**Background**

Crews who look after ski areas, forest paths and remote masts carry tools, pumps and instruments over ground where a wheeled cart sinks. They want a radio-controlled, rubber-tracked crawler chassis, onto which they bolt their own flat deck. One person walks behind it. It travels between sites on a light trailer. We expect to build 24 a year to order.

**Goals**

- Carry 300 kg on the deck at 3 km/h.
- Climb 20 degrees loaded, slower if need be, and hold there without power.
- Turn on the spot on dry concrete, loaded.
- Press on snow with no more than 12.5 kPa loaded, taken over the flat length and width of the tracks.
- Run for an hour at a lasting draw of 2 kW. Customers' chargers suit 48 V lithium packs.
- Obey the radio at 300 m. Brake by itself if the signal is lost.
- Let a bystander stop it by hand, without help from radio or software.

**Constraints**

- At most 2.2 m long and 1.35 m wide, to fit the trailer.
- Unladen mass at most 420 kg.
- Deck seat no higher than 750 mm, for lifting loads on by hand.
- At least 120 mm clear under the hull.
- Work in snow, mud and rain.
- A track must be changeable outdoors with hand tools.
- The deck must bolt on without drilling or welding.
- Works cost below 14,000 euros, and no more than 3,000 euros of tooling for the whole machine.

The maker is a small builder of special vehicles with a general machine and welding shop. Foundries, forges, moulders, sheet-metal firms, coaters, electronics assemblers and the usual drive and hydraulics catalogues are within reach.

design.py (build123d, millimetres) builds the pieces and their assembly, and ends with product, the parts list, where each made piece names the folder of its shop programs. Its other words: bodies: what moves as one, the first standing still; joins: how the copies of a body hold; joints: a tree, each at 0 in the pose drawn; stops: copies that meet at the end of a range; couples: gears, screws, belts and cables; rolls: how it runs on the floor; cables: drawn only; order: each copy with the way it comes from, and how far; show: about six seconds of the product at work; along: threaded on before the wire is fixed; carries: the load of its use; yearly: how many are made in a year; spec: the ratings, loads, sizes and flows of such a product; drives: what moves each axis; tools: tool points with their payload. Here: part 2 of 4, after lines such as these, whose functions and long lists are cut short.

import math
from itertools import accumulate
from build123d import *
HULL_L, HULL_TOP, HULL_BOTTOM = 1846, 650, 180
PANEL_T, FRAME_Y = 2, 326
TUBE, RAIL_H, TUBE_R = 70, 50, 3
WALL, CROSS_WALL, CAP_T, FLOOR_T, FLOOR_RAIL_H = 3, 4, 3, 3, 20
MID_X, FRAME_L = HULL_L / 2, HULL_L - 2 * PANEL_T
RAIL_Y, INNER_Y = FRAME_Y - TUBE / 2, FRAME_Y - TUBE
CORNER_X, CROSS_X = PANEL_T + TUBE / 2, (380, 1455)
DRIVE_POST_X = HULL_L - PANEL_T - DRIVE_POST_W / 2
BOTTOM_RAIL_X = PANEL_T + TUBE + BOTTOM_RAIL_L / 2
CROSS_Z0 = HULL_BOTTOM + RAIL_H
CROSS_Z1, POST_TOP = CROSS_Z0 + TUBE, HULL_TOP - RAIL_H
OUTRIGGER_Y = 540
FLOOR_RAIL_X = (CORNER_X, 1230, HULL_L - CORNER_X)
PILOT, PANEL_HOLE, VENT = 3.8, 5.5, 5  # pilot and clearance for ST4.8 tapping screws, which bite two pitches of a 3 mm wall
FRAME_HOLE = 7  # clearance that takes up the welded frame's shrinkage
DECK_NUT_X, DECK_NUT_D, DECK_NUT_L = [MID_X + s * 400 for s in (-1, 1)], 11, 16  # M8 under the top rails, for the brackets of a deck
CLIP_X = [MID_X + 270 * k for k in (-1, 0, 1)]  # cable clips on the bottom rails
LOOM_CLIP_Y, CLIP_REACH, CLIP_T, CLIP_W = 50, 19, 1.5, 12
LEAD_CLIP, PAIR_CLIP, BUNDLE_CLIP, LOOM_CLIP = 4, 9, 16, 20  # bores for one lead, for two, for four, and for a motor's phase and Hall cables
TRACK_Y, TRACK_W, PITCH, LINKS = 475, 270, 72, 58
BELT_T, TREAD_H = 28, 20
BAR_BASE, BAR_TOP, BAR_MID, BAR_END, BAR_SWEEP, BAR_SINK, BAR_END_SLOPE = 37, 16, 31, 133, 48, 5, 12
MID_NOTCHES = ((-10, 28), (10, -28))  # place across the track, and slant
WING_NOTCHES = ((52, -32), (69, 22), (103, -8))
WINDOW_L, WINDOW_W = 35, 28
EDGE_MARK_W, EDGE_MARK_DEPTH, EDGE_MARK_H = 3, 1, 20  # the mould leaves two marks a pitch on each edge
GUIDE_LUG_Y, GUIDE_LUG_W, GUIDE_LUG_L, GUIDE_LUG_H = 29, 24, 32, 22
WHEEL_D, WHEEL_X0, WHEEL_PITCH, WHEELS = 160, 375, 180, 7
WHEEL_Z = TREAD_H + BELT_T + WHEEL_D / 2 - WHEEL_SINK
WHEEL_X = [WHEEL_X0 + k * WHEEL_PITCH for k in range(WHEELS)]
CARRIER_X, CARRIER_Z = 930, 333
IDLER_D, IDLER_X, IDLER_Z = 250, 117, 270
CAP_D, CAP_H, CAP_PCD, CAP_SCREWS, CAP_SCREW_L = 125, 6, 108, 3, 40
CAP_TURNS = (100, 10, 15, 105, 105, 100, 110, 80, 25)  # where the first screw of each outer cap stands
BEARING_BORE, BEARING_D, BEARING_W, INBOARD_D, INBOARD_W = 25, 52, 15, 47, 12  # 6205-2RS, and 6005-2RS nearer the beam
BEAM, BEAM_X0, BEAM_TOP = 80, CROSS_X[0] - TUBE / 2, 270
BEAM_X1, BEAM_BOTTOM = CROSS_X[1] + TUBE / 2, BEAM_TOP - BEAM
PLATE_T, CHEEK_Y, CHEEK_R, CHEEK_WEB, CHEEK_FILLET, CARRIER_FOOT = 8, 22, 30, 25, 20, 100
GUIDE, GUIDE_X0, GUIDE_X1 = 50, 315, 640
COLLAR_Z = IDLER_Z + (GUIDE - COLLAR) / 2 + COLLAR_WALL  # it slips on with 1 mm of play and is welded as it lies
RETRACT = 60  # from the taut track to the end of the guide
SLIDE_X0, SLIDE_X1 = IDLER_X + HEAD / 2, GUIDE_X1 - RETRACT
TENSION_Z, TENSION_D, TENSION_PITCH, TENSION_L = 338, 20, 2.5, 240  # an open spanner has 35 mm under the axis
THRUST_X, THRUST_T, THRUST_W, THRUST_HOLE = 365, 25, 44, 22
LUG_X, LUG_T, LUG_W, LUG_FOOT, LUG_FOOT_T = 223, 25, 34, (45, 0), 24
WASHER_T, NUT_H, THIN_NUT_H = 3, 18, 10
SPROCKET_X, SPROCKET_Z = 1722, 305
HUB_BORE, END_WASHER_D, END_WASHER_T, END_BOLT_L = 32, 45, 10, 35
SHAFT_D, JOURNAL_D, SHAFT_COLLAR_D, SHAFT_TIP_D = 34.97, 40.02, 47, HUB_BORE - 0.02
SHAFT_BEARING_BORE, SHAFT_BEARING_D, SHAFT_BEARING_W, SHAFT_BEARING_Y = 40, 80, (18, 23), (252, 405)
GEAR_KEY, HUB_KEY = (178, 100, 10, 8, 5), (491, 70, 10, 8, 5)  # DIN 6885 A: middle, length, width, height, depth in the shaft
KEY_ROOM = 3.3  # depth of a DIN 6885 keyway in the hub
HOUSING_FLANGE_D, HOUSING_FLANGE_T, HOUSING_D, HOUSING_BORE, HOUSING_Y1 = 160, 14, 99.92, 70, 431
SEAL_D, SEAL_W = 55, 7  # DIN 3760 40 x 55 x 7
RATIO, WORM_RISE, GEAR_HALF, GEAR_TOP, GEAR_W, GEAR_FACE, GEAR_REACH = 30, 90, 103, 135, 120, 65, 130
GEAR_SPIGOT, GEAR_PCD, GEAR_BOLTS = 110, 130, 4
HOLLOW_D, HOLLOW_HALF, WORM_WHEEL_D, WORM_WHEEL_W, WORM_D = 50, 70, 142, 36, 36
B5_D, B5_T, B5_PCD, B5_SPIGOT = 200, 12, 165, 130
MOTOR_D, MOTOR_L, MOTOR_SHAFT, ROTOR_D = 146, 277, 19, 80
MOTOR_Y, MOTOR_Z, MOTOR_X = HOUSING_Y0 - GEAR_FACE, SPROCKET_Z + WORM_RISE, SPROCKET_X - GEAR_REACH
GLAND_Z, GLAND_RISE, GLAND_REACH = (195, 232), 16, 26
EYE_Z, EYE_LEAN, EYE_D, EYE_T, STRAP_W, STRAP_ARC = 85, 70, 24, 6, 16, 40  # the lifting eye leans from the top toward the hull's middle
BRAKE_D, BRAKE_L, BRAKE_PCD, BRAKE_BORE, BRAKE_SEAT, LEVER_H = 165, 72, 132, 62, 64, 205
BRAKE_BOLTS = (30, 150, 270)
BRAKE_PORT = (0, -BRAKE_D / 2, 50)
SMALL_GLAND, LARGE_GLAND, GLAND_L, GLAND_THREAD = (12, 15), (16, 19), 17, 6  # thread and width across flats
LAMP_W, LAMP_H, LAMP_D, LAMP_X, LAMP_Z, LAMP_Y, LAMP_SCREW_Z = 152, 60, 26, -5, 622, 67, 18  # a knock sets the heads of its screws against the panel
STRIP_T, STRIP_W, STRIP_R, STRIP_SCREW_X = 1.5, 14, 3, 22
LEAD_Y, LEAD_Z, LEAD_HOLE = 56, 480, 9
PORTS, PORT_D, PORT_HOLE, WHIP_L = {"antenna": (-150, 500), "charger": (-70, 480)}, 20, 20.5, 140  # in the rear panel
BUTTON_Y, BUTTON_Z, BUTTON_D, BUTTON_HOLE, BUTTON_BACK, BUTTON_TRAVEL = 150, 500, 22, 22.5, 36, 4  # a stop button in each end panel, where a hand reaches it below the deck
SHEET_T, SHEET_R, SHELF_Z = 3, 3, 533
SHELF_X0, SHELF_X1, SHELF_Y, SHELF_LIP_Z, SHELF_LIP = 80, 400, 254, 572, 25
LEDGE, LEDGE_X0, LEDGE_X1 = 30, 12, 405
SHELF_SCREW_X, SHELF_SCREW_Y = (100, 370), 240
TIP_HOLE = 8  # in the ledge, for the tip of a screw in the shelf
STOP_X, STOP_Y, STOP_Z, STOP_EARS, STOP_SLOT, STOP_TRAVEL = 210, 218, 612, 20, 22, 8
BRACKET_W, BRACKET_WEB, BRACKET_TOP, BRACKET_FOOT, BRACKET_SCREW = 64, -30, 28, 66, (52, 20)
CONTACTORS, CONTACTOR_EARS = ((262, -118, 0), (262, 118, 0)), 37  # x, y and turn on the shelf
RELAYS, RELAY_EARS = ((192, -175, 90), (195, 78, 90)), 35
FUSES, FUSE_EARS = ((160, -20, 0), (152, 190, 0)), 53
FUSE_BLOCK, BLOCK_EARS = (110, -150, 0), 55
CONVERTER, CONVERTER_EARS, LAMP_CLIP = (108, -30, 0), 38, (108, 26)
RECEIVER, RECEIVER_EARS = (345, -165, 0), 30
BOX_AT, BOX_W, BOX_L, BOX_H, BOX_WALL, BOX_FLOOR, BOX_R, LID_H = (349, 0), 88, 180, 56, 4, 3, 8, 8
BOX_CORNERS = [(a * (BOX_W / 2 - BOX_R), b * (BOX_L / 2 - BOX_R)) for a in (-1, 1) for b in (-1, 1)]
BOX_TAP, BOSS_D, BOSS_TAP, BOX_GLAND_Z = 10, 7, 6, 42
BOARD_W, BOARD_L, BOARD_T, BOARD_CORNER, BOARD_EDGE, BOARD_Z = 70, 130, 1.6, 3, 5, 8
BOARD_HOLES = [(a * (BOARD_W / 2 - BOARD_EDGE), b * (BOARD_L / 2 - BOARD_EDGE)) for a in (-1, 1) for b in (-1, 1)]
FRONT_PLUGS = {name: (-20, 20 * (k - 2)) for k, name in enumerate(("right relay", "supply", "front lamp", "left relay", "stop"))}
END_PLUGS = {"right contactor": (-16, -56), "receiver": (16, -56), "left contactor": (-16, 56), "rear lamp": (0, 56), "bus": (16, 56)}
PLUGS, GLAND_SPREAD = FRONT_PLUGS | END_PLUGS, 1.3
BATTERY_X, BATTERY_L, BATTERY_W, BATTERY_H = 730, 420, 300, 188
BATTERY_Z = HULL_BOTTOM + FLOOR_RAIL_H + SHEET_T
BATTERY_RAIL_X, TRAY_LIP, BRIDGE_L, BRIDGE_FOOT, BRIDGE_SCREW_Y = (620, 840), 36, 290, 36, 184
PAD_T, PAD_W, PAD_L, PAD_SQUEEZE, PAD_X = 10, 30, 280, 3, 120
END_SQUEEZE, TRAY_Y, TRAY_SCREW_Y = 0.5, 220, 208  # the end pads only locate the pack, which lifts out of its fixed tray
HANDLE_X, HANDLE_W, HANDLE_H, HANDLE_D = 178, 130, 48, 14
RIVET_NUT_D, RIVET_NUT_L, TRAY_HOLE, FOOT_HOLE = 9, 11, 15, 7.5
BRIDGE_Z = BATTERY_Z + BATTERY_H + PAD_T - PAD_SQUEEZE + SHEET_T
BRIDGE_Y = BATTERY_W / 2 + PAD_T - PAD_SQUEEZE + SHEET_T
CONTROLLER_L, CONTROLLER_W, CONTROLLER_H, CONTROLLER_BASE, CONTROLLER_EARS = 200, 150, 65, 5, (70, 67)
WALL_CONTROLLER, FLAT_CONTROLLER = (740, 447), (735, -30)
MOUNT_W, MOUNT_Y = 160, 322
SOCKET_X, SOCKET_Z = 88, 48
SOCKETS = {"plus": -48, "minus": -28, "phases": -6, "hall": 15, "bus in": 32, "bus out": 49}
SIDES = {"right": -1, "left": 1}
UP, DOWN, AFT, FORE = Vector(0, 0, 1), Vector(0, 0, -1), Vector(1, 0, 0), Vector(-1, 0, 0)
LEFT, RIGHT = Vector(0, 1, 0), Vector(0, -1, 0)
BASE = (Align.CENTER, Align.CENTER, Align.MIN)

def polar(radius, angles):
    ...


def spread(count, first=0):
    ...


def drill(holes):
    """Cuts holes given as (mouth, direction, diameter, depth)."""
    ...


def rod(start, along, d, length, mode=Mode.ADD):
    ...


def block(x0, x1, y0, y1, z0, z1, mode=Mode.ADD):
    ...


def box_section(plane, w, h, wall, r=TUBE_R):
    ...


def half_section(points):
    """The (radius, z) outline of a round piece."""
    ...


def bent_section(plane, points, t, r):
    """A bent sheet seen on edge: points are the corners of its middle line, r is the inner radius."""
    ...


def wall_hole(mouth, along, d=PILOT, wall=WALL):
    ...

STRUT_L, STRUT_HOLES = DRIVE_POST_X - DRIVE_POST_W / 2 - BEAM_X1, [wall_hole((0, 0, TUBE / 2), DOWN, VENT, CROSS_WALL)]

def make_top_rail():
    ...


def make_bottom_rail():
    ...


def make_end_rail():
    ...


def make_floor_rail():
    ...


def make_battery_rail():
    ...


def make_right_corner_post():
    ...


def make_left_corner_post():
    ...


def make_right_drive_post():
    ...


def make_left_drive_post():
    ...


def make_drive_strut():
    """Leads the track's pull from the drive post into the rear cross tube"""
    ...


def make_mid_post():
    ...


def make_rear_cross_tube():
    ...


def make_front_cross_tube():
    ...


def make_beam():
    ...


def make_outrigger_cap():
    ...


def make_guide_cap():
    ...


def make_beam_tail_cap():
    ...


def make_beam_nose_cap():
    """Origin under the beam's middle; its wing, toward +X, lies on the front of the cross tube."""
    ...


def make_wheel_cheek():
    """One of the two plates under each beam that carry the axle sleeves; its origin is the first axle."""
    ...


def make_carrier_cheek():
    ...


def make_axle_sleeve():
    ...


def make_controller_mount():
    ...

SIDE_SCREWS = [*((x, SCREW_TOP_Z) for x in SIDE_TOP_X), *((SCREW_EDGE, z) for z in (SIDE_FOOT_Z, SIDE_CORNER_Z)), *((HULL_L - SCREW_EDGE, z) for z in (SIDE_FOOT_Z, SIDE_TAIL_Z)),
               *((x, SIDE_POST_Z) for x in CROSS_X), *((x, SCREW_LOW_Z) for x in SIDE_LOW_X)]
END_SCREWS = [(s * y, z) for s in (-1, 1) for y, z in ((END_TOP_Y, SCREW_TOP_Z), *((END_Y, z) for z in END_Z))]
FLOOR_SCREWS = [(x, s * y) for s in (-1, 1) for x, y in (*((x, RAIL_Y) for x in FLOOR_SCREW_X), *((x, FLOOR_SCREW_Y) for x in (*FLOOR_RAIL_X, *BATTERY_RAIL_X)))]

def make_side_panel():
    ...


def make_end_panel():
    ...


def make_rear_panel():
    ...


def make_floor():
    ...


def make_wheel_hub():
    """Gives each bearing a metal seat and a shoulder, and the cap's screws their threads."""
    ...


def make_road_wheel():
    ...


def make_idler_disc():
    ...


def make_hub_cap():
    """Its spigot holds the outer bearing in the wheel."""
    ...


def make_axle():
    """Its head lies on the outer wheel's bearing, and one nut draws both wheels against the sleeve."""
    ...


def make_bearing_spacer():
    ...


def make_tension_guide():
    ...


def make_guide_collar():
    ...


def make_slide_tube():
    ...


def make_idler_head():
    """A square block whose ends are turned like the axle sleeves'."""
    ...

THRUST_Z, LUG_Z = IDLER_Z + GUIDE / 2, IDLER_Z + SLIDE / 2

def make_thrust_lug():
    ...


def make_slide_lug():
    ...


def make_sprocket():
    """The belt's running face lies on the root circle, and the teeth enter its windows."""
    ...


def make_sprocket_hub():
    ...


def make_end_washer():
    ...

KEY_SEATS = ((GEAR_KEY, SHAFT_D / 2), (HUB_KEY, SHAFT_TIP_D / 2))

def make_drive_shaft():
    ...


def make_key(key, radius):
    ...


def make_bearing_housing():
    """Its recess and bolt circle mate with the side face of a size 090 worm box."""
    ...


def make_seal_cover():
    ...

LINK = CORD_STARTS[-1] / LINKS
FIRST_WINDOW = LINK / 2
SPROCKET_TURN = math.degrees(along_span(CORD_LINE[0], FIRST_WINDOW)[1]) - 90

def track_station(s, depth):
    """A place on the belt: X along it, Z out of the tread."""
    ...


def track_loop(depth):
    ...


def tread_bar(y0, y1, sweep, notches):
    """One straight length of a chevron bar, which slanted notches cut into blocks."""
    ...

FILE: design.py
def make_track():
    middle = tread_bar(-BAR_MID - 2, BAR_MID + 2, 0, MID_NOTCHES)
    wing = tread_bar(BAR_MID - 2, BAR_END, BAR_SWEEP, WING_NOTCHES)
    wings = (wing, mirror(wing, Plane.XZ))
    with BuildPart() as guide_lugs:
        with BuildSketch(Plane.XY.offset(BAR_SINK)):
            with GridLocations(0, 2 * GUIDE_LUG_Y, 1, 2):
                Rectangle(GUIDE_LUG_L, GUIDE_LUG_W)
        extrude(amount=-GUIDE_LUG_H - BAR_SINK, taper=12)
    windows = [FIRST_WINDOW + k * LINK for k in range(LINKS)]
    bars = [s + LINK / 2 for s in windows]
    with BuildPart() as track:
        extrude(track_loop(BELT_T), TRACK_W / 2, both=True)
        extrude(track_loop(0), TRACK_W / 2, both=True, mode=Mode.SUBTRACT)
        with Locations(*(track_station(s, BELT_T / 2) for s in windows)):
            Box(WINDOW_L, WINDOW_W, BELT_T + 2 * BAR_SINK, mode=Mode.SUBTRACT)
        with Locations(*(track_station(s, BELT_T / 2) for s in windows + bars)), GridLocations(0, TRACK_W, 1, 2):
            Box(EDGE_MARK_W, 2 * EDGE_MARK_DEPTH, EDGE_MARK_H, mode=Mode.SUBTRACT)
        add([*(track_station(s, BELT_T) * middle for s in bars), *(track_station(s + BAR_SWEEP / 2, BELT_T) * w for s in bars for w in wings), *(track_station(s, 0) * guide_lugs.part for s in bars)])
        split(bisect_by=Plane.XY.offset(-0.01), keep=Keep.TOP)  # the bars that are just leaving the ground lie flat on it
    return track.part


# ================================================================ bought gear motor
B5_HOLES = polar(B5_PCD / 2, spread(4, 45))
BRAKE_HOLES = polar(BRAKE_PCD / 2, BRAKE_BOLTS)
GEAR_FACE_HOLES = polar(GEAR_PCD / 2, spread(8))
GEAR_TAP, PLAY = 18, 0.1


def make_gearbox_case():
    """Origin on the output axis, which runs along Y; the input flange looks toward -X."""
    with BuildPart() as case:
        block(-GEAR_HALF, GEAR_HALF, -GEAR_W / 2, GEAR_W / 2, -GEAR_HALF, GEAR_TOP)
        fillet(case.edges().filter_by(Axis.Y), 10)
        for s in (-1, 1):
            for z in range(WORM_RISE - 2, GEAR_TOP - 8, 11):  # cooling grooves along the worm
                block(12 - GEAR_HALF, GEAR_HALF - 12, s * (GEAR_W / 2 - 9), s * GEAR_W / 2, z, z + 6, Mode.SUBTRACT)
            block(8 - GEAR_HALF, GEAR_HALF - 8, s * (GEAR_W / 2 - 25), s * GEAR_W / 2, 8 - GEAR_HALF, WORM_RISE - 8, Mode.SUBTRACT)
        rod((0, -GEAR_FACE, 0), LEFT, HOUSING_FLANGE_D - 4, 2 * GEAR_FACE)
        rod((0, -GEAR_FACE - 3, 0), LEFT, GEAR_SPIGOT - 0.05, 2 * GEAR_FACE + 6)
        rod((-GEAR_HALF + 10, 0, WORM_RISE), FORE, 88, GEAR_REACH - GEAR_HALF + 10)
        rod((-GEAR_REACH, 0, WORM_RISE), AFT, B5_D, B5_T)
        rod((0, -WORM_WHEEL_W / 2 - PLAY, 0), LEFT, WORM_WHEEL_D + 8, WORM_WHEEL_W + 2 * PLAY, Mode.SUBTRACT)
        drill([((0, -HOLLOW_HALF, 0), LEFT, HOLLOW_D + PLAY, 2 * HOLLOW_HALF), ((-GEAR_REACH, 0, WORM_RISE), AFT, B5_SPIGOT, 4),
               ((-GEAR_REACH, 0, WORM_RISE), AFT, WORM_D - 4 + PLAY, GEAR_REACH + 90), ((-60 - PLAY, 0, WORM_RISE), AFT, WORM_D + 4, 120 + 2 * PLAY)])
        drill([((x, s * GEAR_FACE, z), RIGHT * s, 10, GEAR_TAP) for s in (-1, 1) for x, z in GEAR_FACE_HOLES])
        drill([((-GEAR_REACH, y, WORM_RISE + z), AFT, 10, B5_T) for y, z in B5_HOLES])
    return case.part


def make_worm_wheel():
    with BuildPart() as wheel:
        Cylinder(HOLLOW_D / 2, 2 * HOLLOW_HALF)
        Cylinder(WORM_WHEEL_D / 2, WORM_WHEEL_W)
        Hole(35 / 2)
        block(0, 35 / 2 + KEY_ROOM, -GEAR_KEY[2] / 2, GEAR_KEY[2] / 2, -HOLLOW_HALF, HOLLOW_HALF, Mode.SUBTRACT)
    return wheel.part


def make_worm():
    """Like the motor's pieces it has its origin on the flange face, and +Z toward the brake."""
    with BuildPart() as worm:
        rod((0, 0, -6), DOWN, WORM_D - 4, GEAR_REACH + 82)
        rod((0, 0, 60 - GEAR_REACH), DOWN, WORM_D, 120)
        drill([((0, 0, -6), DOWN, MOTOR_SHAFT + 0.02, 38)])
        block(-3, 3, 0, MOTOR_SHAFT / 2 + 2.8, -44, -6, Mode.SUBTRACT)
    return worm.part


def make_motor():
    with BuildPart() as motor:
        Cylinder(B5_D / 2, B5_T, align=BASE)
        rod((0, 0, 0), DOWN, B5_SPIGOT - 0.05, 3.5)
        Cylinder(MOTOR_D / 2, MOTOR_L, align=BASE)
        for z in (34, GLAND_Z[0] - 22):  # seams of the two end shields
            revolve(half_section([(MOTOR_D / 2 - 1.5, z), (MOTOR_D / 2, z), (MOTOR_D / 2, z + 2), (MOTOR_D / 2 - 1.5, z + 2)]), Axis.Z, mode=Mode.SUBTRACT)
        with Locations((0, 0, sum(GLAND_Z) / 2)), PolarLocations(MOTOR_D / 2, 21, 120, 300, endpoint=True):  # cooling slots in the tail shield
            Box(8, 7, 36, mode=Mode.SUBTRACT)
        for z in GLAND_Z:
            rod((0, MOTOR_D / 2 - 6, z), LEFT, 28, 6)
        drill([((0, 0, -3.5), UP, 20 + PLAY, MOTOR_L + 3.5), ((0, 0, 45 - PLAY), UP, ROTOR_D + 1.6, 125 + 2 * PLAY)])
        drill([((x, y, 0), UP, 11, B5_T) for x, y in B5_HOLES] + [((x, y, MOTOR_L), DOWN, 6, 20) for x, y in BRAKE_HOLES])
        drill([((0, MOTOR_D / 2, z), RIGHT, 20, 12) for z in GLAND_Z])
    return motor.part


def make_motor_eye():
    """Origin on the motor's axis; the eye stands on a curved strap toward +X."""
    with BuildPart() as eye:
        with BuildSketch(Plane.XZ.rotated((0, 0, -STRAP_ARC / 2))):
            with Locations((MOTOR_D / 2, 0)):
                Rectangle(EYE_T / 2, STRAP_W, align=(Align.MIN, Align.CENTER))
        revolve(axis=Axis.Z, revolution_arc=STRAP_ARC)
        with Locations(((MOTOR_D + EYE_D) / 2 + 1, 0, 0)):
            Torus((EYE_D - EYE_T) / 2, EYE_T / 2)
    return eye.part


def make_rotor():
    with BuildPart() as rotor:
        rod((0, 0, -40), UP, MOTOR_SHAFT, 40)
        Cylinder(20 / 2, MOTOR_L + 48, align=BASE)
        rod((0, 0, 45), UP, ROTOR_D, 125)
        for z in (-38, MOTOR_L + 8):  # 6 mm keys for the worm and the brake hub
            block(-3, 3, 0, MOTOR_SHAFT / 2 + 2.5, z, z + 30)
    return rotor.part


def make_motor_gland():
    with BuildPart() as gland:
        rod((0, 0, 0), DOWN, 20, 9)
        with BuildSketch():
            RegularPolygon(24 / 2, 6, major_radius=False)
        extrude(amount=4)
        Cylinder(21 / 2, GLAND_RISE + 12, align=BASE)
        rod((0, 0, GLAND_RISE), AFT, 19, GLAND_REACH)
        with BuildSketch(Plane((GLAND_REACH - 10, 0, GLAND_RISE), x_dir=LEFT, z_dir=AFT)):
            RegularPolygon(21 / 2, 6, major_radius=False)
        extrude(amount=8)
    return gland.part


def make_gland(thread, flats, lead):
    with BuildPart() as gland:
        rod((0, 0, 0), DOWN, thread, GLAND_THREAD)
        with BuildSketch():
            RegularPolygon(flats / 2, 6, major_radius=False)
        extrude(amount=10)
        Cylinder(flats / 2 - 0.5, GLAND_L, align=BASE)
        fillet(gland.edges().group_by(Axis.Z)[-1], 3)
        Hole(lead / 2 + PLAY)
    return gland.part


def make_brake():
    """Mounting flange, dust band, armature plate and magnet body, with the hand release on its yoke."""
    r, yoke = BRAKE_D / 2, 38
    with BuildPart() as brake:
        revolve(half_section([(BRAKE_BORE / 2, 0), (r, 0), (r, 9), (r - 7, 9), (r - 7, 19), (r - 2, 19), (r - 2, 27), (r - 7, 27), (r - 7, 29), (r, 29), (r, BRAKE_L - 3), (r - 3, BRAKE_L),
                              (BRAKE_BORE / 2, BRAKE_L), (BRAKE_BORE / 2, 19), (60, 19), (60, 9), (BRAKE_BORE / 2, 9)]), Axis.Z)
        for s in (-1, 1):  # flats and trunnions of the yoke
            block(s * (r - 4), s * r, -r, r, 29, BRAKE_L, Mode.SUBTRACT)
            rod((s * (r - 4), 0, yoke), AFT * s, 12, 15)
        revolve(half_section([(r + 3, yoke - 8), (r + 7, yoke - 8), (r + 7, yoke + 8), (r + 3, yoke + 8)]).rotate(Axis.Z, -6), Axis.Z, 192)
        rod((0, r + 4, yoke), LEFT, 9, LEVER_H - r - 4)
        rod((0, LEVER_H, yoke), RIGHT, 14, 30)
        drill([(BRAKE_PORT, LEFT, 12, 9)])
        drill([((x, y, 0), UP, 6.6, BRAKE_L) for x, y in BRAKE_HOLES] + [((x, y, BRAKE_L), DOWN, 11, BRAKE_L - BRAKE_SEAT) for x, y in BRAKE_HOLES])
        drill([((x, y, BRAKE_L), DOWN, 6, 10) for x, y in polar(BRAKE_PCD / 2 + 6, spread(4, 45))])
    return brake.part


def make_brake_disc():
    with BuildPart() as disc:
        rod((0, 0, 4), UP, 46, 38)
        rod((0, 0, 9 + PLAY), UP, 116, 10 - 2 * PLAY)
        Hole(20.02 / 2)
        block(-3, 3, 0, MOTOR_SHAFT / 2 + 2.8, 4, 42, Mode.SUBTRACT)
    return disc.part


# ================================================================ sheet pieces for the electrics
def ears(place, reach):
    x, y, turn = place
    return [(x + dx, y + dy) for dx, dy in polar(reach, (turn + 90, turn + 270))]


SHELF_UNITS = [*((p, CONTACTOR_EARS) for p in CONTACTORS), *((p, RELAY_EARS) for p in RELAYS), *((p, FUSE_EARS) for p in FUSES), (FUSE_BLOCK, BLOCK_EARS), (CONVERTER, CONVERTER_EARS), (RECEIVER, RECEIVER_EARS)]
SHELF_PILOTS = [*(spot for place, reach in SHELF_UNITS for spot in ears(place, reach)), *((STOP_X + BRACKET_SCREW[0], STOP_Y + s * BRACKET_SCREW[1]) for s in (-1, 1)), LAMP_CLIP]
SHELF_SCREWS = [(x, s * SHELF_SCREW_Y) for x in SHELF_SCREW_X for s in (-1, 1)]
BOX_SCREWS = [(BOX_AT[0] + x, BOX_AT[1] + y) for x, y in BOX_CORNERS]
SHELF_HOLES = [*((p, PILOT) for p in SHELF_PILOTS), *((p, FRAME_HOLE) for p in SHELF_SCREWS), *((p, 4.5) for p in BOX_SCREWS)]
LEDGE_X = (LEDGE_X0 + LEDGE_X1) / 2
LEDGE_HOLES = [*(wall_hole((s * (x - LEDGE_X), INNER_Y - SHELF_SCREW_Y, 0), UP) for x in SHELF_SCREW_X for s in (-1, 1)),
               *(wall_hole((x - LEDGE_X, INNER_Y - y, 0), UP, TIP_HOLE) for x, y in SHELF_PILOTS if y > INNER_Y - LEDGE - PILOT)]
HALF_T = SHEET_T / 2
SHELF_LINE = [(SHELF_X0, -HALF_T), (SHELF_X1 - HALF_T, -HALF_T), (SHELF_X1 - HALF_T, SHELF_LIP_Z - SHELF_Z - HALF_T), (SHELF_X1 + SHELF_LIP, SHELF_LIP_Z - SHELF_Z - HALF_T)]


def make_shelf():
    with BuildPart() as shelf:
        extrude(bent_section(Plane.XZ, SHELF_LINE, SHEET_T, SHEET_R), SHELF_Y, both=True)
        drill([((x, y, 0), DOWN, d, SHEET_T) for (x, y), d in SHELF_HOLES])
    return shelf.part


def make_shelf_ledge():
    with BuildPart() as angle:
        with BuildSketch(Plane.YZ):
            Rectangle(LEDGE, WALL, align=Align.MIN)
            Rectangle(WALL, LEDGE, align=Align.MIN)
        extrude(amount=(LEDGE_X1 - LEDGE_X0) / 2, both=True)
        drill(LEDGE_HOLES)
    return angle.part


BRACKET_H = STOP_Z - SHELF_Z
BRACKET_LINE = [(BRACKET_TOP, BRACKET_H - HALF_T), (BRACKET_WEB + HALF_T, BRACKET_H - HALF_T), (BRACKET_WEB + HALF_T, HALF_T), (BRACKET_FOOT, HALF_T)]


def make_stop_bracket():
    with BuildPart() as bracket:
        extrude(bent_section(Plane.XZ, BRACKET_LINE, SHEET_T, SHEET_R), BRACKET_W / 2, both=True)
        with BuildSketch(Plane.XY.offset(BRACKET_H)):
            with Locations((BRACKET_TOP, 0)):
                SlotCenterToCenter(2 * BRACKET_TOP, STOP_SLOT)
        extrude(amount=-SHEET_T, mode=Mode.SUBTRACT)
        for s in (-1, 1):
            drill([((0, s * STOP_EARS, BRACKET_H), DOWN, PANEL_HOLE, SHEET_T), ((BRACKET_SCREW[0], s * BRACKET_SCREW[1], 0), UP, PANEL_HOLE, SHEET_T)])
    return bracket.part


STRIP_LINE = [(STRIP_SCREW_X + 8, HULL_TOP + STRIP_T / 2), (LAMP_X + STRIP_T / 2, HULL_TOP + STRIP_T / 2), (LAMP_X + STRIP_T / 2, LAMP_Z - LAMP_H / 2)]
STRIP_HOLES = [((STRIP_SCREW_X, 0, HULL_TOP), UP, PANEL_HOLE, STRIP_T), *(((LAMP_X, 0, LAMP_Z + s * LAMP_SCREW_Z), AFT, 4.5, STRIP_T) for s in (-1, 1))]


def make_lamp_bracket():
    with BuildPart() as bracket:
        extrude(bent_section(Plane.XZ, STRIP_LINE, STRIP_T, STRIP_R), STRIP_W / 2, both=True)
        drill(STRIP_HOLES)
    return bracket.part


BRIDGE_SCREWS = [(x - BATTERY_X, s * BRIDGE_SCREW_Y) for x in BATTERY_RAIL_X for s in (-1, 1)]
TRAY_SCREWS = [(x - BATTERY_X, s * TRAY_SCREW_Y) for x in BATTERY_RAIL_X for s in (-1, 1)]
TRAY_HOLES = [*((p, TRAY_HOLE) for p in BRIDGE_SCREWS), *((p, FRAME_HOLE) for p in TRAY_SCREWS)]
TRAY_X, FOOT_Y = BATTERY_L / 2 + PAD_T - END_SQUEEZE + HALF_T, BRIDGE_Y + BRIDGE_FOOT
TRAY_LINE = [(-TRAY_X, TRAY_LIP), (-TRAY_X, -HALF_T), (TRAY_X, -HALF_T), (TRAY_X, TRAY_LIP)]


def make_battery_tray():
    with BuildPart() as tray:
        extrude(bent_section(Plane.XZ, TRAY_LINE, SHEET_T, SHEET_R), TRAY_Y, both=True)
        drill([((x, y, 0), DOWN, d, SHEET_T) for (x, y), d in TRAY_HOLES])
    return tray.part


BRIDGE_H = BRIDGE_Z - BATTERY_Z
BRIDGE_LINE = [(-FOOT_Y, HALF_T), (HALF_T - BRIDGE_Y, HALF_T), (HALF_T - BRIDGE_Y, BRIDGE_H - HALF_T), (BRIDGE_Y - HALF_T, BRIDGE_H - HALF_T), (BRIDGE_Y - HALF_T, HALF_T), (FOOT_Y, HALF_T)]
CONTROLLER_HOLES = [(a * CONTROLLER_EARS[0], b * CONTROLLER_EARS[1]) for a in (-1, 1) for b in (-1, 1)]
BRIDGE_STUDS = [(FLAT_CONTROLLER[0] - BATTERY_X + x, FLAT_CONTROLLER[1] + y) for x, y in CONTROLLER_HOLES]


def make_battery_bridge():
    """Holds the battery down, and carries the left controller."""
    with BuildPart() as bridge:
        extrude(bent_section(Plane.YZ, BRIDGE_LINE, SHEET_T, SHEET_R), BRIDGE_L / 2, both=True)
        drill([((x, y, 0), UP, FOOT_HOLE, SHEET_T) for x, y in BRIDGE_SCREWS] + [((x, y, BRIDGE_H), DOWN, 5, SHEET_T) for x, y in BRIDGE_STUDS])
    return bridge.part


def make_battery_pad():
    with BuildPart() as pad:
        with BuildSketch():
            RectangleRounded(PAD_W, PAD_L, 3)
        extrude(amount=PAD_T)
    return pad.part


def make_interface_board():
    with BuildPart() as board:
        with BuildSketch():
            RectangleRounded(BOARD_W, BOARD_L, BOARD_CORNER)
            with Locations(*BOARD_HOLES):
                Circle(3.2 / 2, mode=Mode.SUBTRACT)
        extrude(amount=BOARD_T)
    return board.part


# ================================================================ bought electrics
EAR_T = 3
BATTERY_SOCKETS, BATTERY_SOCKET_Z, BATTERY_SOCKET_L = {"plus": 110, "charger": 70, "left minus": 20, "control minus": -50, "right minus": -110}, 150, 16
STUD_X, STUD_Z, COIL_PLUG = 22, 92, (31, 0, 20)
FUSE_STUD, FUSE_STUD_Z = 38, 52
RELAY_H, RELAY_STUD, RELAY_PLUG = 74, 13, (31, 0, 30)
STOP_STUDS, STOP_PLUG = {"in": ((36, 0, -28), AFT), "out": ((0, 36, -28), LEFT)}, (0, -38, -33)
BLOCK_X, BLOCK_Z, BLOCK_PLUGS = 33, 30, {"right brake": -36, "left brake": -18, "minus": 0, "converter": 18, "plus": 36}
CONVERTER_PLUGS = {"48 V": (-10, -20, 30), "12 V": (10, -20, 30)}
RECEIVER_PLUG, COAX_PLUG, LAMP_PLUG = (0, 14, 22), (0, -14, 26), (-LAMP_D / 2, 40, -LAMP_H / 2)
PORT_BACK = 30
BOX_GLANDS = {**{name: ((-BOX_W / 2, y * GLAND_SPREAD, BOX_GLAND_Z), FORE) for name, (_, y) in FRONT_PLUGS.items()},
              **{name: ((x * GLAND_SPREAD, math.copysign(BOX_L / 2, y), BOX_GLAND_Z), LEFT if y > 0 else RIGHT) for name, (x, y) in END_PLUGS.items()}}
BOX_THREADS = {(LARGE_GLAND[0], 1.5): [(mouth, -way, BOX_WALL) for name, (mouth, way) in BOX_GLANDS.items() if name == "bus"],
               (SMALL_GLAND[0], 1.5): [(mouth, -way, BOX_WALL) for name, (mouth, way) in BOX_GLANDS.items() if name != "bus"],
               (4, 0.7): [((x, y, z), way, BOX_TAP) for x, y in BOX_CORNERS for z, way in ((0, UP), (BOX_H, DOWN))],
               (3, 0.5): [((x, y, BOARD_Z), DOWN, BOSS_TAP) for x, y in BOARD_HOLES]}


def foot(reach, width):
    """The screw ears of a unit that stands on the shelf."""
    with BuildSketch() as outline:
        RectangleRounded(width, 2 * reach + 14, 3)
        with GridLocations(0, 2 * reach, 1, 2):
            Circle(PANEL_HOLE / 2, mode=Mode.SUBTRACT)
    return outline.sketch


def make_battery():
    with BuildPart() as battery:
        Box(BATTERY_L, BATTERY_W, BATTERY_H, align=BASE)
        fillet(battery.edges().filter_by(Axis.Z), 8)
        for y in BATTERY_SOCKETS.values():  # keyed sockets: one pole each, and two for the charger
            rod((-BATTERY_L / 2, y, BATTERY_SOCKET_Z), FORE, 22, BATTERY_SOCKET_L)
        for s in (-1, 1):  # handles
            with BuildSketch(Plane.YZ.offset(s * HANDLE_X)):
                with Locations((0, BATTERY_H)):
                    RectangleRounded(HANDLE_W, 2 * HANDLE_H, HANDLE_D + 6)
                    RectangleRounded(HANDLE_W - 2 * HANDLE_D, 2 * (HANDLE_H - HANDLE_D), 6, mode=Mode.SUBTRACT)
            extrude(amount=HANDLE_D / 2, both=True)
    return battery.part


def make_controller():
    with BuildPart() as controller:
        with BuildSketch():
            RectangleRounded(CONTROLLER_L, CONTROLLER_W, 10)
            with Locations(*CONTROLLER_HOLES):
                Circle(PANEL_HOLE / 2, mode=Mode.SUBTRACT)
        extrude(amount=CONTROLLER_BASE)
        with BuildSketch(Plane((-10, 0, CONTROLLER_BASE))):
            Rectangle(170, 120)
        extrude(amount=CONTROLLER_H - CONTROLLER_BASE, taper=4)
        chamfer(controller.edges().group_by(Axis.Z)[-1], 12)
        with Locations((-10, 0, CONTROLLER_H)), GridLocations(0, 16, 1, 5):  # ribs of the cover
            Box(120, 8, 3, mode=Mode.SUBTRACT)
    return controller.part


def make_controller_sockets():
    with BuildPart() as sockets:
        block(SOCKET_X - 12, SOCKET_X + 11, -60, 60, CONTROLLER_BASE, SOCKET_Z - 12)
        for name, y in SOCKETS.items():
            rod((SOCKET_X, y, SOCKET_Z), DOWN, 18 if y < 0 else 13, 12)
    return sockets.part


def make_contactor():
    with BuildPart() as coil:
        extrude(foot(CONTACTOR_EARS, 30), EAR_T)
        block(-25, 25, -28, 28, 0, 60)
        block(25, COIL_PLUG[0], -7, 7, COIL_PLUG[2] - 5, COIL_PLUG[2] + 5)
    return coil.part


def make_contactor_cap():
    with BuildPart() as cap:
        with BuildSketch(Plane.XY.offset(60)):
            RectangleRounded(66, 52, 8)
        extrude(amount=18)
        with BuildSketch(Plane.XY.offset(78)):
            RectangleRounded(28, 46, 6)
        extrude(amount=8)
        rod((0, 0, 86), UP, 24, 13)
        fillet(cap.edges().group_by(Axis.Z)[-1], 9)
    return cap.part


def make_stud():
    """A terminal stud with its nut."""
    with BuildPart() as stud:
        with BuildSketch():
            RegularPolygon(13 / 2, 6, major_radius=False)
        extrude(amount=11)
        Cylinder(8 / 2, 22, align=BASE)
    return stud.part


def make_relay():
    with BuildPart() as relay:
        extrude(foot(RELAY_EARS, 24), EAR_T)
        Box(54, 54, RELAY_H, align=BASE)
        fillet(relay.edges().group_by(Axis.Z)[-1], 3)
        extrude(box_section(Plane.XY.offset(RELAY_H - 9), 54, 54, 0.8, 0), 1, mode=Mode.SUBTRACT)  # seam and screw heads of the lid
        with Locations((0, 0, RELAY_H)), GridLocations(40, 40, 2, 2):
            Cylinder(5.5 / 2, 1.5, align=BASE)
        block(27, RELAY_PLUG[0], -7, 7, RELAY_PLUG[2] - 5, RELAY_PLUG[2] + 5)
        for s in (-1, 1):
            block(s * RELAY_STUD - 7, s * RELAY_STUD + 7, -6, 6, RELAY_H, RELAY_H + 12)
    return relay.part


def make_fuse_holder():
    with BuildPart() as holder:
        extrude(foot(FUSE_EARS, 24), EAR_T)
        block(-18, 18, -46, 46, 0, FUSE_STUD_Z - 12)
        block(-18, 18, -30, 30, 0, 68)
        for s in (-1, 1):
            rod((0, s * FUSE_STUD, FUSE_STUD_Z - 12), UP, 12, 18)
    return holder.part


def make_fuse_cover():
    with BuildPart() as cover:
        with BuildSketch(Plane.XY.offset(68)):
            RectangleRounded(40, 74, 3)
        extrude(amount=6)
    return cover.part


def make_fuse_block():
    with BuildPart() as fuses:
        extrude(foot(BLOCK_EARS, 30), EAR_T)
        block(-28, 28, -45, 45, 0, 32)
        fillet(fuses.edges().group_by(Axis.Z)[-1], 3)
        for y in BLOCK_PLUGS.values():
            block(28, BLOCK_X + 5, y - 6, y + 6, 12, BLOCK_Z)
    return fuses.part


def make_converter():
    with BuildPart() as converter:
        extrude(foot(CONVERTER_EARS, 24), EAR_T)
        block(-22, 22, -29, 29, 0, 24)
        for x in range(-14, 15, 7):
            block(x - 2, x + 2, -10, 29, 18, 24, Mode.SUBTRACT)
        for plug in CONVERTER_PLUGS.values():
            rod(plug, DOWN, 10, 6)
    return converter.part


def make_receiver():
    with BuildPart() as receiver:
        extrude(foot(RECEIVER_EARS, 18), EAR_T)
        block(-15, 15, -22, 22, 0, 16)
        rod(RECEIVER_PLUG, DOWN, 9, 6)
        rod(COAX_PLUG, DOWN, 8, 10)
    return receiver.part


def bulkhead(flange, back):
    """Origin on the outside of the panel, whose nut draws the flange onto its gasket."""
    Cylinder(flange / 2, 4, align=BASE)
    rod((0, 0, 0), DOWN, PORT_D, 12)
    rod((0, 0, 0), DOWN, back, PORT_BACK)


def make_antenna():
    """The whip stands along +X."""
    with BuildPart() as antenna:
        bulkhead(28, 9)
        Cylinder(20 / 2, 42, align=BASE)
        rod((0, 0, 32), AFT, 10, WHIP_L)
        fillet(antenna.edges().group_by(Axis.X)[-1], 4)
    return antenna.part


def make_charge_socket():
    with BuildPart() as socket:
        bulkhead(32, 16)
        Cylinder(27 / 2, 18, align=BASE)
        fillet(socket.edges().group_by(Axis.Z)[-1], 3)
    return socket.part


def box_room(z):
    """The inside of the control box and of its lid, between their corner posts."""
    with BuildSketch(Plane.XY.offset(z)) as room:
        Rectangle(BOX_W - 2 * BOX_WALL, BOX_L - 2 * BOX_WALL)
        with Locations(*BOX_CORNERS):
            RectangleRounded(14, 14, 4, mode=Mode.SUBTRACT)
    return room.sketch


def make_control_box():
    with BuildPart() as box:
        Box(BOX_W, BOX_L, BOX_H, align=BASE)
        fillet(box.edges().filter_by(Axis.Z), BOX_R)
        extrude(box_room(BOX_FLOOR), BOX_H, mode=Mode.SUBTRACT)
        with Locations(*BOARD_HOLES):
            Cylinder(BOSS_D / 2, BOARD_Z, align=BASE)
        drill([(mouth, way, d, depth) for (d, _), holes in BOX_THREADS.items() for mouth, way, depth in holes])
    return box.part


def make_control_box_lid():
    """Drawn without the gasket in its rim"""
    with BuildPart() as lid:
        Box(BOX_W, BOX_L, LID_H, align=BASE)
        fillet(lid.edges().filter_by(Axis.Z), BOX_R)
        extrude(box_room(0), LID_H - BOX_FLOOR, mode=Mode.SUBTRACT)
        drill([((x, y, 0), UP, 4.5, LID_H) for x, y in BOX_CORNERS])
    return lid.part

def make_stop_switch():
    """Origin on the top of its bracket."""
    with BuildPart() as switch:
        block(-22, 22, -28, 28, -SHEET_T - 56, -SHEET_T)
        rod((0, 0, -SHEET_T), UP, STOP_SLOT - 1, 11)
        for tip, way in STOP_STUDS.values():
            rod(tip, -way, 13, 15)
        block(-8, 8, STOP_PLUG[1], -28, STOP_PLUG[2] - 7, STOP_PLUG[2] + 7)  # auxiliary contact
        drill([((0, s * STOP_EARS, -SHEET_T), DOWN, 5, 10) for s in (-1, 1)] + [((0, 0, 8), DOWN, 10 + PLAY, 28 + STOP_TRAVEL)])
        rod((0, 0, -16), DOWN, 16, 4 + STOP_TRAVEL, Mode.SUBTRACT)
    return switch.part


def make_stop_knob():
    with BuildPart() as knob:
        revolve(half_section([(0, -20), (7, -20), (7, -16), (5, -16), (5, 16), (12, 16), (14, 32), (25, 35), (25, 46), (0, 48)]), Axis.Z)
        fillet([e for e in knob.edges().filter_by(GeomType.CIRCLE) if e.radius > 24], 3)
    return knob.part


def make_stop_button():
    """Origin on the outside of the panel; its leads leave from the back."""
    with BuildPart() as button:
        Cylinder(30 / 2, 8, align=BASE)
        rod((0, 0, 0), DOWN, BUTTON_D, 12)
        rod((0, 0, 0), DOWN, 19, BUTTON_BACK)
        drill([((0, 0, 8), DOWN, 8 + PLAY, 18 + BUTTON_TRAVEL), ((0, 0, -7), DOWN, 13, 3 + BUTTON_TRAVEL)])
    return button.part


def make_button_head():
    with BuildPart() as head:
        revolve(half_section([(0, -10), (5.5, -10), (5.5, -7), (4, -7), (4, 13), (18, 14), (20, 16), (20, 22), (17, 25), (0, 26)]), Axis.Z)
    return head.part


def make_lamp():
    """Origin in the middle of its back; it shines toward -X."""
    with BuildPart() as lamp:
        with BuildSketch(Plane.YZ):
            RectangleRounded(LAMP_W, LAMP_H, 5)
        extrude(amount=-LAMP_D)
        fillet(lamp.edges().group_by(Axis.X)[0], 2.5)
        with BuildSketch(Plane.YZ.offset(-LAMP_D)):
            RectangleRounded(LAMP_W - 12, LAMP_H - 12, 3)
        extrude(amount=1, mode=Mode.SUBTRACT)
        with Locations(Plane.YZ.offset(1 - LAMP_D)), GridLocations(0, 6, 1, 7):  # ribs of the lens
            Box(LAMP_W - 20, 3, 0.6, align=(Align.CENTER, Align.CENTER, Align.MAX))
        with Locations(Plane.YZ.offset(1 - LAMP_D)), GridLocations(LAMP_W - 20, LAMP_H - 18, 2, 2):  # screw wells in the lens's corners
            Cylinder(5 / 2, 6, mode=Mode.SUBTRACT)
        drill([((0, a * LAMP_Y, b * LAMP_SCREW_Z), FORE, 4, 10) for a in (-1, 1) for b in (-1, 1)])
    return lamp.part


def make_grommet():
    r = LEAD_HOLE / 2
    with BuildPart() as grommet:
        revolve(half_section([(2.1, -1.5), (r + 1.5, -1.5), (r + 1.5, 0), (r, 0), (r, PANEL_T), (r + 1, PANEL_T), (r - 0.5, PANEL_T + 2.5), (2.1, PANEL_T + 2.5)]), Axis.Z)
    return grommet.part


def make_cable_clip(d):
    """Origin under its screw; the loop lies toward +Y."""
    with BuildPart() as clip:
        block(-CLIP_W / 2, CLIP_W / 2, -CLIP_W / 2, CLIP_REACH, 0, 2 * CLIP_T)
        rod((-CLIP_W / 2, CLIP_REACH, d / 2 + CLIP_T), AFT, d + 2 * CLIP_T, CLIP_W)
        drill([((-CLIP_W / 2, CLIP_REACH, d / 2 + CLIP_T), AFT, d, CLIP_W), ((0, 0, 0), UP, PANEL_HOLE, 2 * CLIP_T)])
    return clip.part


# ================================================================ standard parts
def make_washer(bore, outside, width):
    with BuildPart() as washer:
        Cylinder(outside / 2, width, align=BASE)
        Hole(bore / 2)
    return washer.part


def make_bearing_ring(bore, outside, width, corner, inner):
    """The outer ring takes in the seals, and the inner ring the balls or rollers, which are drawn as one torus"""
    pitch, ball = (bore + outside) / 4, 0.3 * (outside - bore)
    land = pitch - ball / 4
    with BuildPart() as ring:
        Cylinder(land if inner else outside / 2, width, align=BASE)
        Hole(bore / 2 if inner else land + 0.3)
        chamfer(ring.edges().filter_by(GeomType.CIRCLE).group_by(SortBy.RADIUS)[0 if inner else -1], corner)
        with Locations((0, 0, width / 2)):
            Torus(pitch, ball / 2 if inner else ball / 2 + PLAY, mode=Mode.ADD if inner else Mode.SUBTRACT)
    return ring.part


def bearing_rings(*sizes):
    return [make_bearing_ring(*sizes, inner) for inner in (True, False)]


def make_clinch_stud():
    """Self-clinching M5 x 16; its ribbed head sinks flush into the sheet and is not drawn"""
    with BuildPart() as stud:
        Cylinder(5 / 2, 16, align=BASE)
    return stud.part


def make_rivet_nut(thread, d, length):
    """Without the bulge that setting raises under the wall"""
    with BuildPart() as nut:
        Cylinder(d / 2 + 2, 1.5, align=BASE)
        rod((0, 0, 0), DOWN, d, length)
        Hole(thread / 2)
    return nut.part


def make_nut(d, flats, height):
    with BuildPart() as nut:
        with BuildSketch():
            RegularPolygon(flats / 2, 6, major_radius=False)
            Circle(d / 2, mode=Mode.SUBTRACT)
        extrude(amount=height)
    return nut.part


def make_hex_bolt(d, length, flats, height, collar=0):
    with BuildPart() as bolt:
        with BuildSketch():
            RegularPolygon(flats / 2, 6, major_radius=False)
        extrude(amount=height)
        if collar:
            Cylinder(collar / 2, 1, align=BASE)
        rod((0, 0, 0), DOWN, d, length)
    return bolt.part


def make_socket_screw(d, length, head, height, key):
    with BuildPart() as screw:
        Cylinder(head / 2, height, align=BASE)
        rod((0, 0, 0), DOWN, d, length)
        with BuildSketch(Plane.XY.offset(height)):
            RegularPolygon(key / 2, 6, major_radius=False)
        extrude(amount=-height / 2, mode=Mode.SUBTRACT)
    return screw.part


def make_pan_screw(d, length, head, height):
    with BuildPart() as screw:
        Cylinder(head / 2, height, align=BASE)
        fillet(screw.edges().group_by(Axis.Z)[-1], height / 2)
        rod((0, 0, 0), DOWN, d, length)
    return screw.part


def make_cap_screw():
    with BuildPart() as screw:
        revolve(half_section([(0, 0), (4.48, 0), (2, -2.48), (2, -CAP_SCREW_L), (0, -CAP_SCREW_L)]), Axis.Z)
        with BuildSketch():
            RegularPolygon(2.5 / 2, 6, major_radius=False)
        extrude(amount=-1.8, mode=Mode.SUBTRACT)
    return screw.part


def make_shaft_seal():
    lip, rim = JOURNAL_D / 2, SEAL_D / 2
    with BuildPart() as seal:
        revolve(half_section([(rim, 0), (rim, SEAL_W), (lip + 1, SEAL_W), (lip, 2), (lip, 1), (lip + 2.5, 1), (lip + 2.5, 5), (rim - 2, 5), (rim - 2, 0)]), Axis.Z)
    return seal.part


# ================================================================ places
def facing(origin, z_dir, x_dir=None):
    return Plane(origin, x_dir=x_dir, z_dir=z_dir).location


def standing(x, y, z, t):
    """A plate of thickness t, upright and lengthwise, with its middle at y."""
    return facing((x, y + t / 2, z), RIGHT, AFT)


def crosswise(x, y, z):
    return facing((x, y, z), AFT, LEFT)


def about_y(x, y, z, way, angle=0):
    """Z along the robot's Y, one way or the other; X at an angle above the horizontal."""
    return facing((x, y, z), LEFT * way, (math.cos(math.radians(angle)), 0, math.sin(math.radians(angle))))


def lift(z):
    return Pos(0, 0, z)


def on_shelf(x, y, turn=0):
    return Pos(x, y, SHELF_Z) * Rot(0, 0, turn)


ENDS = (Location(), Pos(HULL_L, 0, 0) * Rot(0, 0, 180))
ACROSS = Rot(0, 0, 90)
SIGNS = tuple(SIDES.values())
STATIONS = [*((f"road wheel {k + 1}", x, WHEEL_Z) for k, x in enumerate(WHEEL_X)), ("carrier roller", CARRIER_X, CARRIER_Z), ("idler", IDLER_X, IDLER_Z)]
AXLES = [{"name": f"{side} {name}", "side": side, "kind": name.split()[0], "at": (x, s * TRACK_Y, z), "turn": turn, "out": s} for side, s in SIDES.items() for (name, x, z), turn in zip(STATIONS, CAP_TURNS)]
HUBS = [{**axle, "name": f"{axle['name']} {face}", "face": face, "way": way * SIDES[axle["side"]], "place": about_y(*axle["at"], way * SIDES[axle["side"]], axle["turn"] if way > 0 else 30)}
        for axle in AXLES for face, way in (("outer", 1), ("inner", -1))]
FIXED_AXLES = [axle for axle in AXLES if axle["kind"] != "idler"]
DRUM_HUBS, IDLER_HUBS = [hub for hub in HUBS if hub["kind"] != "idler"], [hub for hub in HUBS if hub["kind"] == "idler"]
HOUSINGS = [about_y(SPROCKET_X, 0, SPROCKET_Z, s) for s in SIGNS]
SHAFTS = [about_y(SPROCKET_X, 0, SPROCKET_Z, s, SPROCKET_TURN) for s in SIGNS]
MOTORS = [facing((MOTOR_X, s * MOTOR_Y, MOTOR_Z), FORE, RIGHT) for s in SIGNS]
GLANDS = [facing((MOTOR_X - z, s * MOTOR_Y, MOTOR_Z + MOTOR_D / 2), UP, RIGHT * s) for s in SIGNS for z in GLAND_Z]
BRAKE_GLANDS = [place * lift(MOTOR_L) * facing(BRAKE_PORT, RIGHT) for place in MOTORS]
CONTROLLERS = [facing((WALL_CONTROLLER[0], PLATE_T - MOUNT_Y, WALL_CONTROLLER[1]), LEFT, UP), facing((*FLAT_CONTROLLER, BRIDGE_Z), UP, FORE)]
STOP = Pos(STOP_X, STOP_Y, STOP_Z)
BOX = on_shelf(*BOX_AT)
BOX_GLAND_PLACES = {name: BOX * facing(mouth, way, UP) for name, (mouth, way) in BOX_GLANDS.items()}
PORT_PLACES = {name: ENDS[1] * facing((0, y, z), FORE, UP) for name, (y, z) in PORTS.items()}
BUTTONS = [end * facing((0, BUTTON_Y, BUTTON_Z), FORE, UP) for end in ENDS]
THRUST_FACES = (THRUST_X - WASHER_T, THRUST_X + THRUST_T + WASHER_T)
RETRACT_SWING, THRUST_SWING, LOCK_SWING = (travel * 360 / TENSION_PITCH for travel in (RETRACT, THRUST_FACES[0] - NUT_H - LUG_X - LUG_T, LUG_X + TENSION_L - THRUST_FACES[1]))
RAIL_CLIPS = {side: [Pos(x, s * RAIL_Y, CROSS_Z0) * Rot(0, 0, 90 + 90 * s) for x in CLIP_X] for side, s in SIDES.items()}
CROSS_CLIP = Pos(CROSS_X[1], -CLIP_REACH, CROSS_Z1)
LOOM_CLIPS = [Pos(FLOOR_RAIL_X[1], s * LOOM_CLIP_Y, HULL_BOTTOM + FLOOR_RAIL_H) * Rot(0, 0, 90 - 90 * s) for s in SIGNS]
HULL_SCREWS = {
    "right side": [facing((x, -FRAME_Y - PANEL_T, z), RIGHT) for x, z in SIDE_SCREWS],
    "left side": [facing((x, FRAME_Y + PANEL_T, z), LEFT) for x, z in SIDE_SCREWS],
    "front": [facing((0, y, z), FORE) for y, z in END_SCREWS],
    "rear": [facing((HULL_L, y, z), AFT) for y, z in END_SCREWS],
    "floor": [facing((x, y, HULL_BOTTOM - FLOOR_T), DOWN) for x, y in FLOOR_SCREWS],
    "lamps": [end * Pos(STRIP_SCREW_X, s * LAMP_Y, HULL_TOP + STRIP_T) for end in ENDS for s in SIGNS],
    **{f"{side} clips": [place * lift(2 * CLIP_T) for place in RAIL_CLIPS[side]] for side in SIDES},
    "loom clips": [place * lift(2 * CLIP_T) for place in (*LOOM_CLIPS, CROSS_CLIP)],
    "tray": [Pos(BATTERY_X + x, y, BATTERY_Z) for x, y in TRAY_SCREWS],
}

if __name__ == "__main__":
    top_rail, bottom_rail, end_rail, floor_rail, battery_rail = make_top_rail(), make_bottom_rail(), make_end_rail(), make_floor_rail(), make_battery_rail()
    mid_post, strut, ledge, side_panel = make_mid_post(), make_drive_strut(), make_shelf_ledge(), make_side_panel()
    beam, outrigger_cap, nose_cap, tail_cap = make_beam(), make_outrigger_cap(), make_beam_nose_cap(), make_beam_tail_cap()
    wheel_cheek, carrier_cheek, sleeve = make_wheel_cheek(), make_carrier_cheek(), make_axle_sleeve()
    guide, guide_cap, collar, thrust_lug = make_tension_guide(), make_guide_cap(), make_guide_collar(), make_thrust_lug()
    slide, idler_head, slide_lug = make_slide_tube(), make_idler_head(), make_slide_lug()
    road_wheel, idler_disc, wheel_hub, hub_cap, axle, spacer = make_road_wheel(), make_idler_disc(), make_wheel_hub(), make_hub_cap(), make_axle(), make_bearing_spacer()
    housing, cover, shaft, sprocket_hub, sprocket, end_washer = make_bearing_housing(), make_seal_cover(), make_drive_shaft(), make_sprocket_hub(), make_sprocket(), make_end_washer()
    track, gearbox, worm_wheel, worm = make_track(), make_gearbox_case(), make_worm_wheel(), make_worm()
    motor, eye, rotor, gland, brake, brake_disc, small_gland = make_motor(), make_motor_eye(), make_rotor(), make_motor_gland(), make_brake(), make_brake_disc(), make_gland(*SMALL_GLAND, 4)
    controller, sockets, contactor, contactor_cap, stud = make_controller(), make_controller_sockets(), make_contactor(), make_contactor_cap(), make_stud()
    relay, fuse_holder, fuse_cover, pad = make_relay(), make_fuse_holder(), make_fuse_cover(), make_battery_pad()
    lamp, lamp_bracket, grommet = make_lamp(), make_lamp_bracket(), make_grommet()
    stop_button, button_head, button_nut = make_stop_button(), make_button_head(), make_nut(BUTTON_D, 28, 5)
    lead_clip, pair_clip, bundle_clip, loom_clip = map(make_cable_clip, (LEAD_CLIP, PAIR_CLIP, BUNDLE_CLIP, LOOM_CLIP))
    wheel_inner_ring, wheel_outer_ring = bearing_rings(BEARING_BORE, BEARING_D, BEARING_W, 1)
    inboard_inner_ring, inboard_outer_ring = bearing_rings(BEARING_BORE, INBOARD_D, INBOARD_W, 0.6)
    (shaft_inner_ring, shaft_outer_ring), (sprocket_inner_ring, sprocket_outer_ring) = (bearing_rings(SHAFT_BEARING_BORE, SHAFT_BEARING_D, width, 1.1) for width in SHAFT_BEARING_W)
    gear_key, hub_key = (make_key(*seat) for seat in KEY_SEATS)
    thin_nut, nut, washer, axle_washer, seal = make_nut(20, 30, THIN_NUT_H), make_nut(20, 30, NUT_H), make_washer(21, 37, WASHER_T), make_washer(21, 34, WASHER_T), make_shaft_seal()
    tension_screw, hull_screw, shelf_screw, cap_screw = make_hex_bolt(TENSION_D, TENSION_L, 30, 12.5), make_hex_bolt(4.8, 16, 8, 4.3, 10.5), make_hex_bolt(4.8, 9.5, 8, 4.3, 10.5), make_cap_screw()
    flange_bolt, motor_bolt, end_bolt = make_hex_bolt(10, 25, 16, 6.4), make_socket_screw(10, 25, 16, 10, 8), make_hex_bolt(12, END_BOLT_L, 18, 7.5)
    gearbox_screw, brake_screw, cover_screw = make_socket_screw(10, 35, 16, 10, 8), make_socket_screw(6, 80, 10, 6, 5), make_socket_screw(5, 20, 8.5, 5, 4)
    unit_screw, lamp_screw, board_screw, lid_screw = make_socket_screw(5, 12, 8.5, 5, 4), make_pan_screw(4, 10, 8, 3.1), make_pan_screw(3, 6, 5.6, 2.4), make_pan_screw(4, 16, 8, 3.1)
    rivet_nut, deck_nut, panel_nut = make_rivet_nut(6, RIVET_NUT_D, RIVET_NUT_L), make_rivet_nut(8, DECK_NUT_D, DECK_NUT_L), make_nut(PORT_D, 26, 6)
    foot_washer, foot_screw, clinch_stud, stud_nut = make_washer(6.4, 12, 1.6), make_socket_screw(6, 16, 10, 6, 5), make_clinch_stud(), make_nut(5, 8, 6.2)

    assembly = Compound(children=[
        *[Pos(BOTTOM_RAIL_X, s * RAIL_Y, HULL_BOTTOM + RAIL_H / 2) * bottom_rail for s in SIGNS],  # Bottom rail
        *[end * Pos(MID_X, -RAIL_Y, HULL_TOP - RAIL_H / 2) * top_rail for end in ENDS],  # Top rail
        *[end * Pos(CORNER_X, 0, HULL_TOP - RAIL_H / 2) * ACROSS * end_rail for end in ENDS],  # End rail
        *[Pos(x, 0, HULL_BOTTOM + FLOOR_RAIL_H / 2) * ACROSS * floor_rail for x in FLOOR_RAIL_X],  # Floor rail
        *[Pos(x, 0, HULL_BOTTOM + FLOOR_RAIL_H / 2) * ACROSS * battery_rail for x in BATTERY_RAIL_X],  # Battery rail
        Pos(CORNER_X, -RAIL_Y, HULL_BOTTOM) * make_right_corner_post(),  # Right corner post-1
        Pos(CORNER_X, RAIL_Y, HULL_BOTTOM) * make_left_corner_post(),  # Left corner post-1
        Pos(DRIVE_POST_X, -RAIL_Y, HULL_BOTTOM) * make_right_drive_post(),  # Right drive post-1
        Pos(DRIVE_POST_X, RAIL_Y, HULL_BOTTOM) * make_left_drive_post(),  # Left drive post-1
        *[Pos(x, s * RAIL_Y, CROSS_Z1) * Rot(0, 0, 90 + 90 * s) * mid_post for s in SIGNS for x in CROSS_X],  # Mid post
        Pos(CROSS_X[0], 0, CROSS_Z0 + TUBE / 2) * ACROSS * make_front_cross_tube(),  # Front cross tube-1
        Pos(CROSS_X[1], 0, CROSS_Z0 + TUBE / 2) * ACROSS * make_rear_cross_tube(),  # Rear cross tube-1
        *[about_y(CROSS_X[1], s * OUTRIGGER_Y, CROSS_Z0 + TUBE / 2, s) * outrigger_cap for s in SIGNS],  # Outrigger cap
        *[Pos(BEAM_X1 + STRUT_L / 2, s * RAIL_Y, CROSS_Z0 + TUBE / 2) * strut for s in SIGNS],  # Drive strut
        *[facing((x, s * RAIL_Y, POST_TOP), DOWN) * deck_nut for s in SIGNS for x in DECK_NUT_X],  # Deck nut
        standing(WALL_CONTROLLER[0], PLATE_T / 2 - MOUNT_Y, WALL_CONTROLLER[1], PLATE_T) * make_controller_mount(),  # Controller mount-1
        *[facing((LEDGE_X, s * INNER_Y, SHELF_Z - SHEET_T), DOWN, AFT * s) * ledge for s in SIGNS],  # Shelf ledge
        *[Pos(BEAM_X0, s * TRACK_Y, BEAM_TOP - BEAM / 2) * beam for s in SIGNS],  # Beam
        *[facing((BEAM_X0 - PLATE_T / 2 + s * PLATE_T / 2, s * TRACK_Y, BEAM_BOTTOM), FORE * s, RIGHT * s) * nose_cap for s in SIGNS],  # Beam nose cap
        *[crosswise(BEAM_X1, s * TRACK_Y, (BEAM_BOTTOM + CROSS_Z0) / 2) * tail_cap for s in SIGNS],  # Beam tail cap
        *[standing(WHEEL_X0, s * TRACK_Y + k * (CHEEK_Y + PLATE_T / 2), WHEEL_Z, PLATE_T) * wheel_cheek for s in SIGNS for k in SIGNS],  # Wheel cheek
        *[standing(CARRIER_X, s * TRACK_Y + k * (CHEEK_Y + PLATE_T / 2), CARRIER_Z, PLATE_T) * carrier_cheek for s in SIGNS for k in SIGNS],  # Carrier cheek
        *[about_y(*a["at"], 1) * sleeve for a in FIXED_AXLES],  # Axle sleeve
        *[Pos(GUIDE_X0, s * TRACK_Y, IDLER_Z) * guide for s in SIGNS],  # Tension guide
        *[crosswise(GUIDE_X1, s * TRACK_Y, IDLER_Z) * guide_cap for s in SIGNS],  # Guide cap
        *[Pos(GUIDE_X0, s * TRACK_Y, COLLAR_Z) * collar for s in SIGNS],  # Guide collar
        *[Pos(THRUST_X, s * TRACK_Y, THRUST_Z) * thrust_lug for s in SIGNS],  # Thrust lug
        *[Pos(SLIDE_X0, s * TRACK_Y, IDLER_Z) * slide for s in SIGNS],  # Slide tube
        *[about_y(IDLER_X, s * TRACK_Y, IDLER_Z, 1) * idler_head for s in SIGNS],  # Idler head
        *[Pos(LUG_X, s * TRACK_Y, LUG_Z) * slide_lug for s in SIGNS],  # Slide lug
        *[facing((LUG_X, s * TRACK_Y, TENSION_Z), FORE, LEFT) * tension_screw for s in SIGNS],  # Tension screw
        *[crosswise(x, s * TRACK_Y, TENSION_Z) * washer for s in SIGNS for x in (THRUST_FACES[0], THRUST_FACES[1] - WASHER_T)],  # Thrust washer
        *[crosswise(THRUST_FACES[0] - NUT_H, s * TRACK_Y, TENSION_Z) * nut for s in SIGNS],  # Thrust nut
        *[crosswise(THRUST_FACES[1], s * TRACK_Y, TENSION_Z) * nut for s in SIGNS],  # Lock nut
        *[standing(0, s * (FRAME_Y + PANEL_T / 2), 0, PANEL_T) * side_panel for s in SIGNS],  # Side panel
        ENDS[0] * make_end_panel(),  # End panel-1
        ENDS[1] * make_rear_panel(),  # Rear panel-1
        lift(HULL_BOTTOM - FLOOR_T) * make_floor(),  # Floor-1
        *[place * hull_screw for places in HULL_SCREWS.values() for place in places],  # Hull screw
        *[about_y(*a["at"], a["out"]) * axle for a in AXLES],  # Axle
        *[h["place"] * road_wheel for h in DRUM_HUBS],  # Road wheel
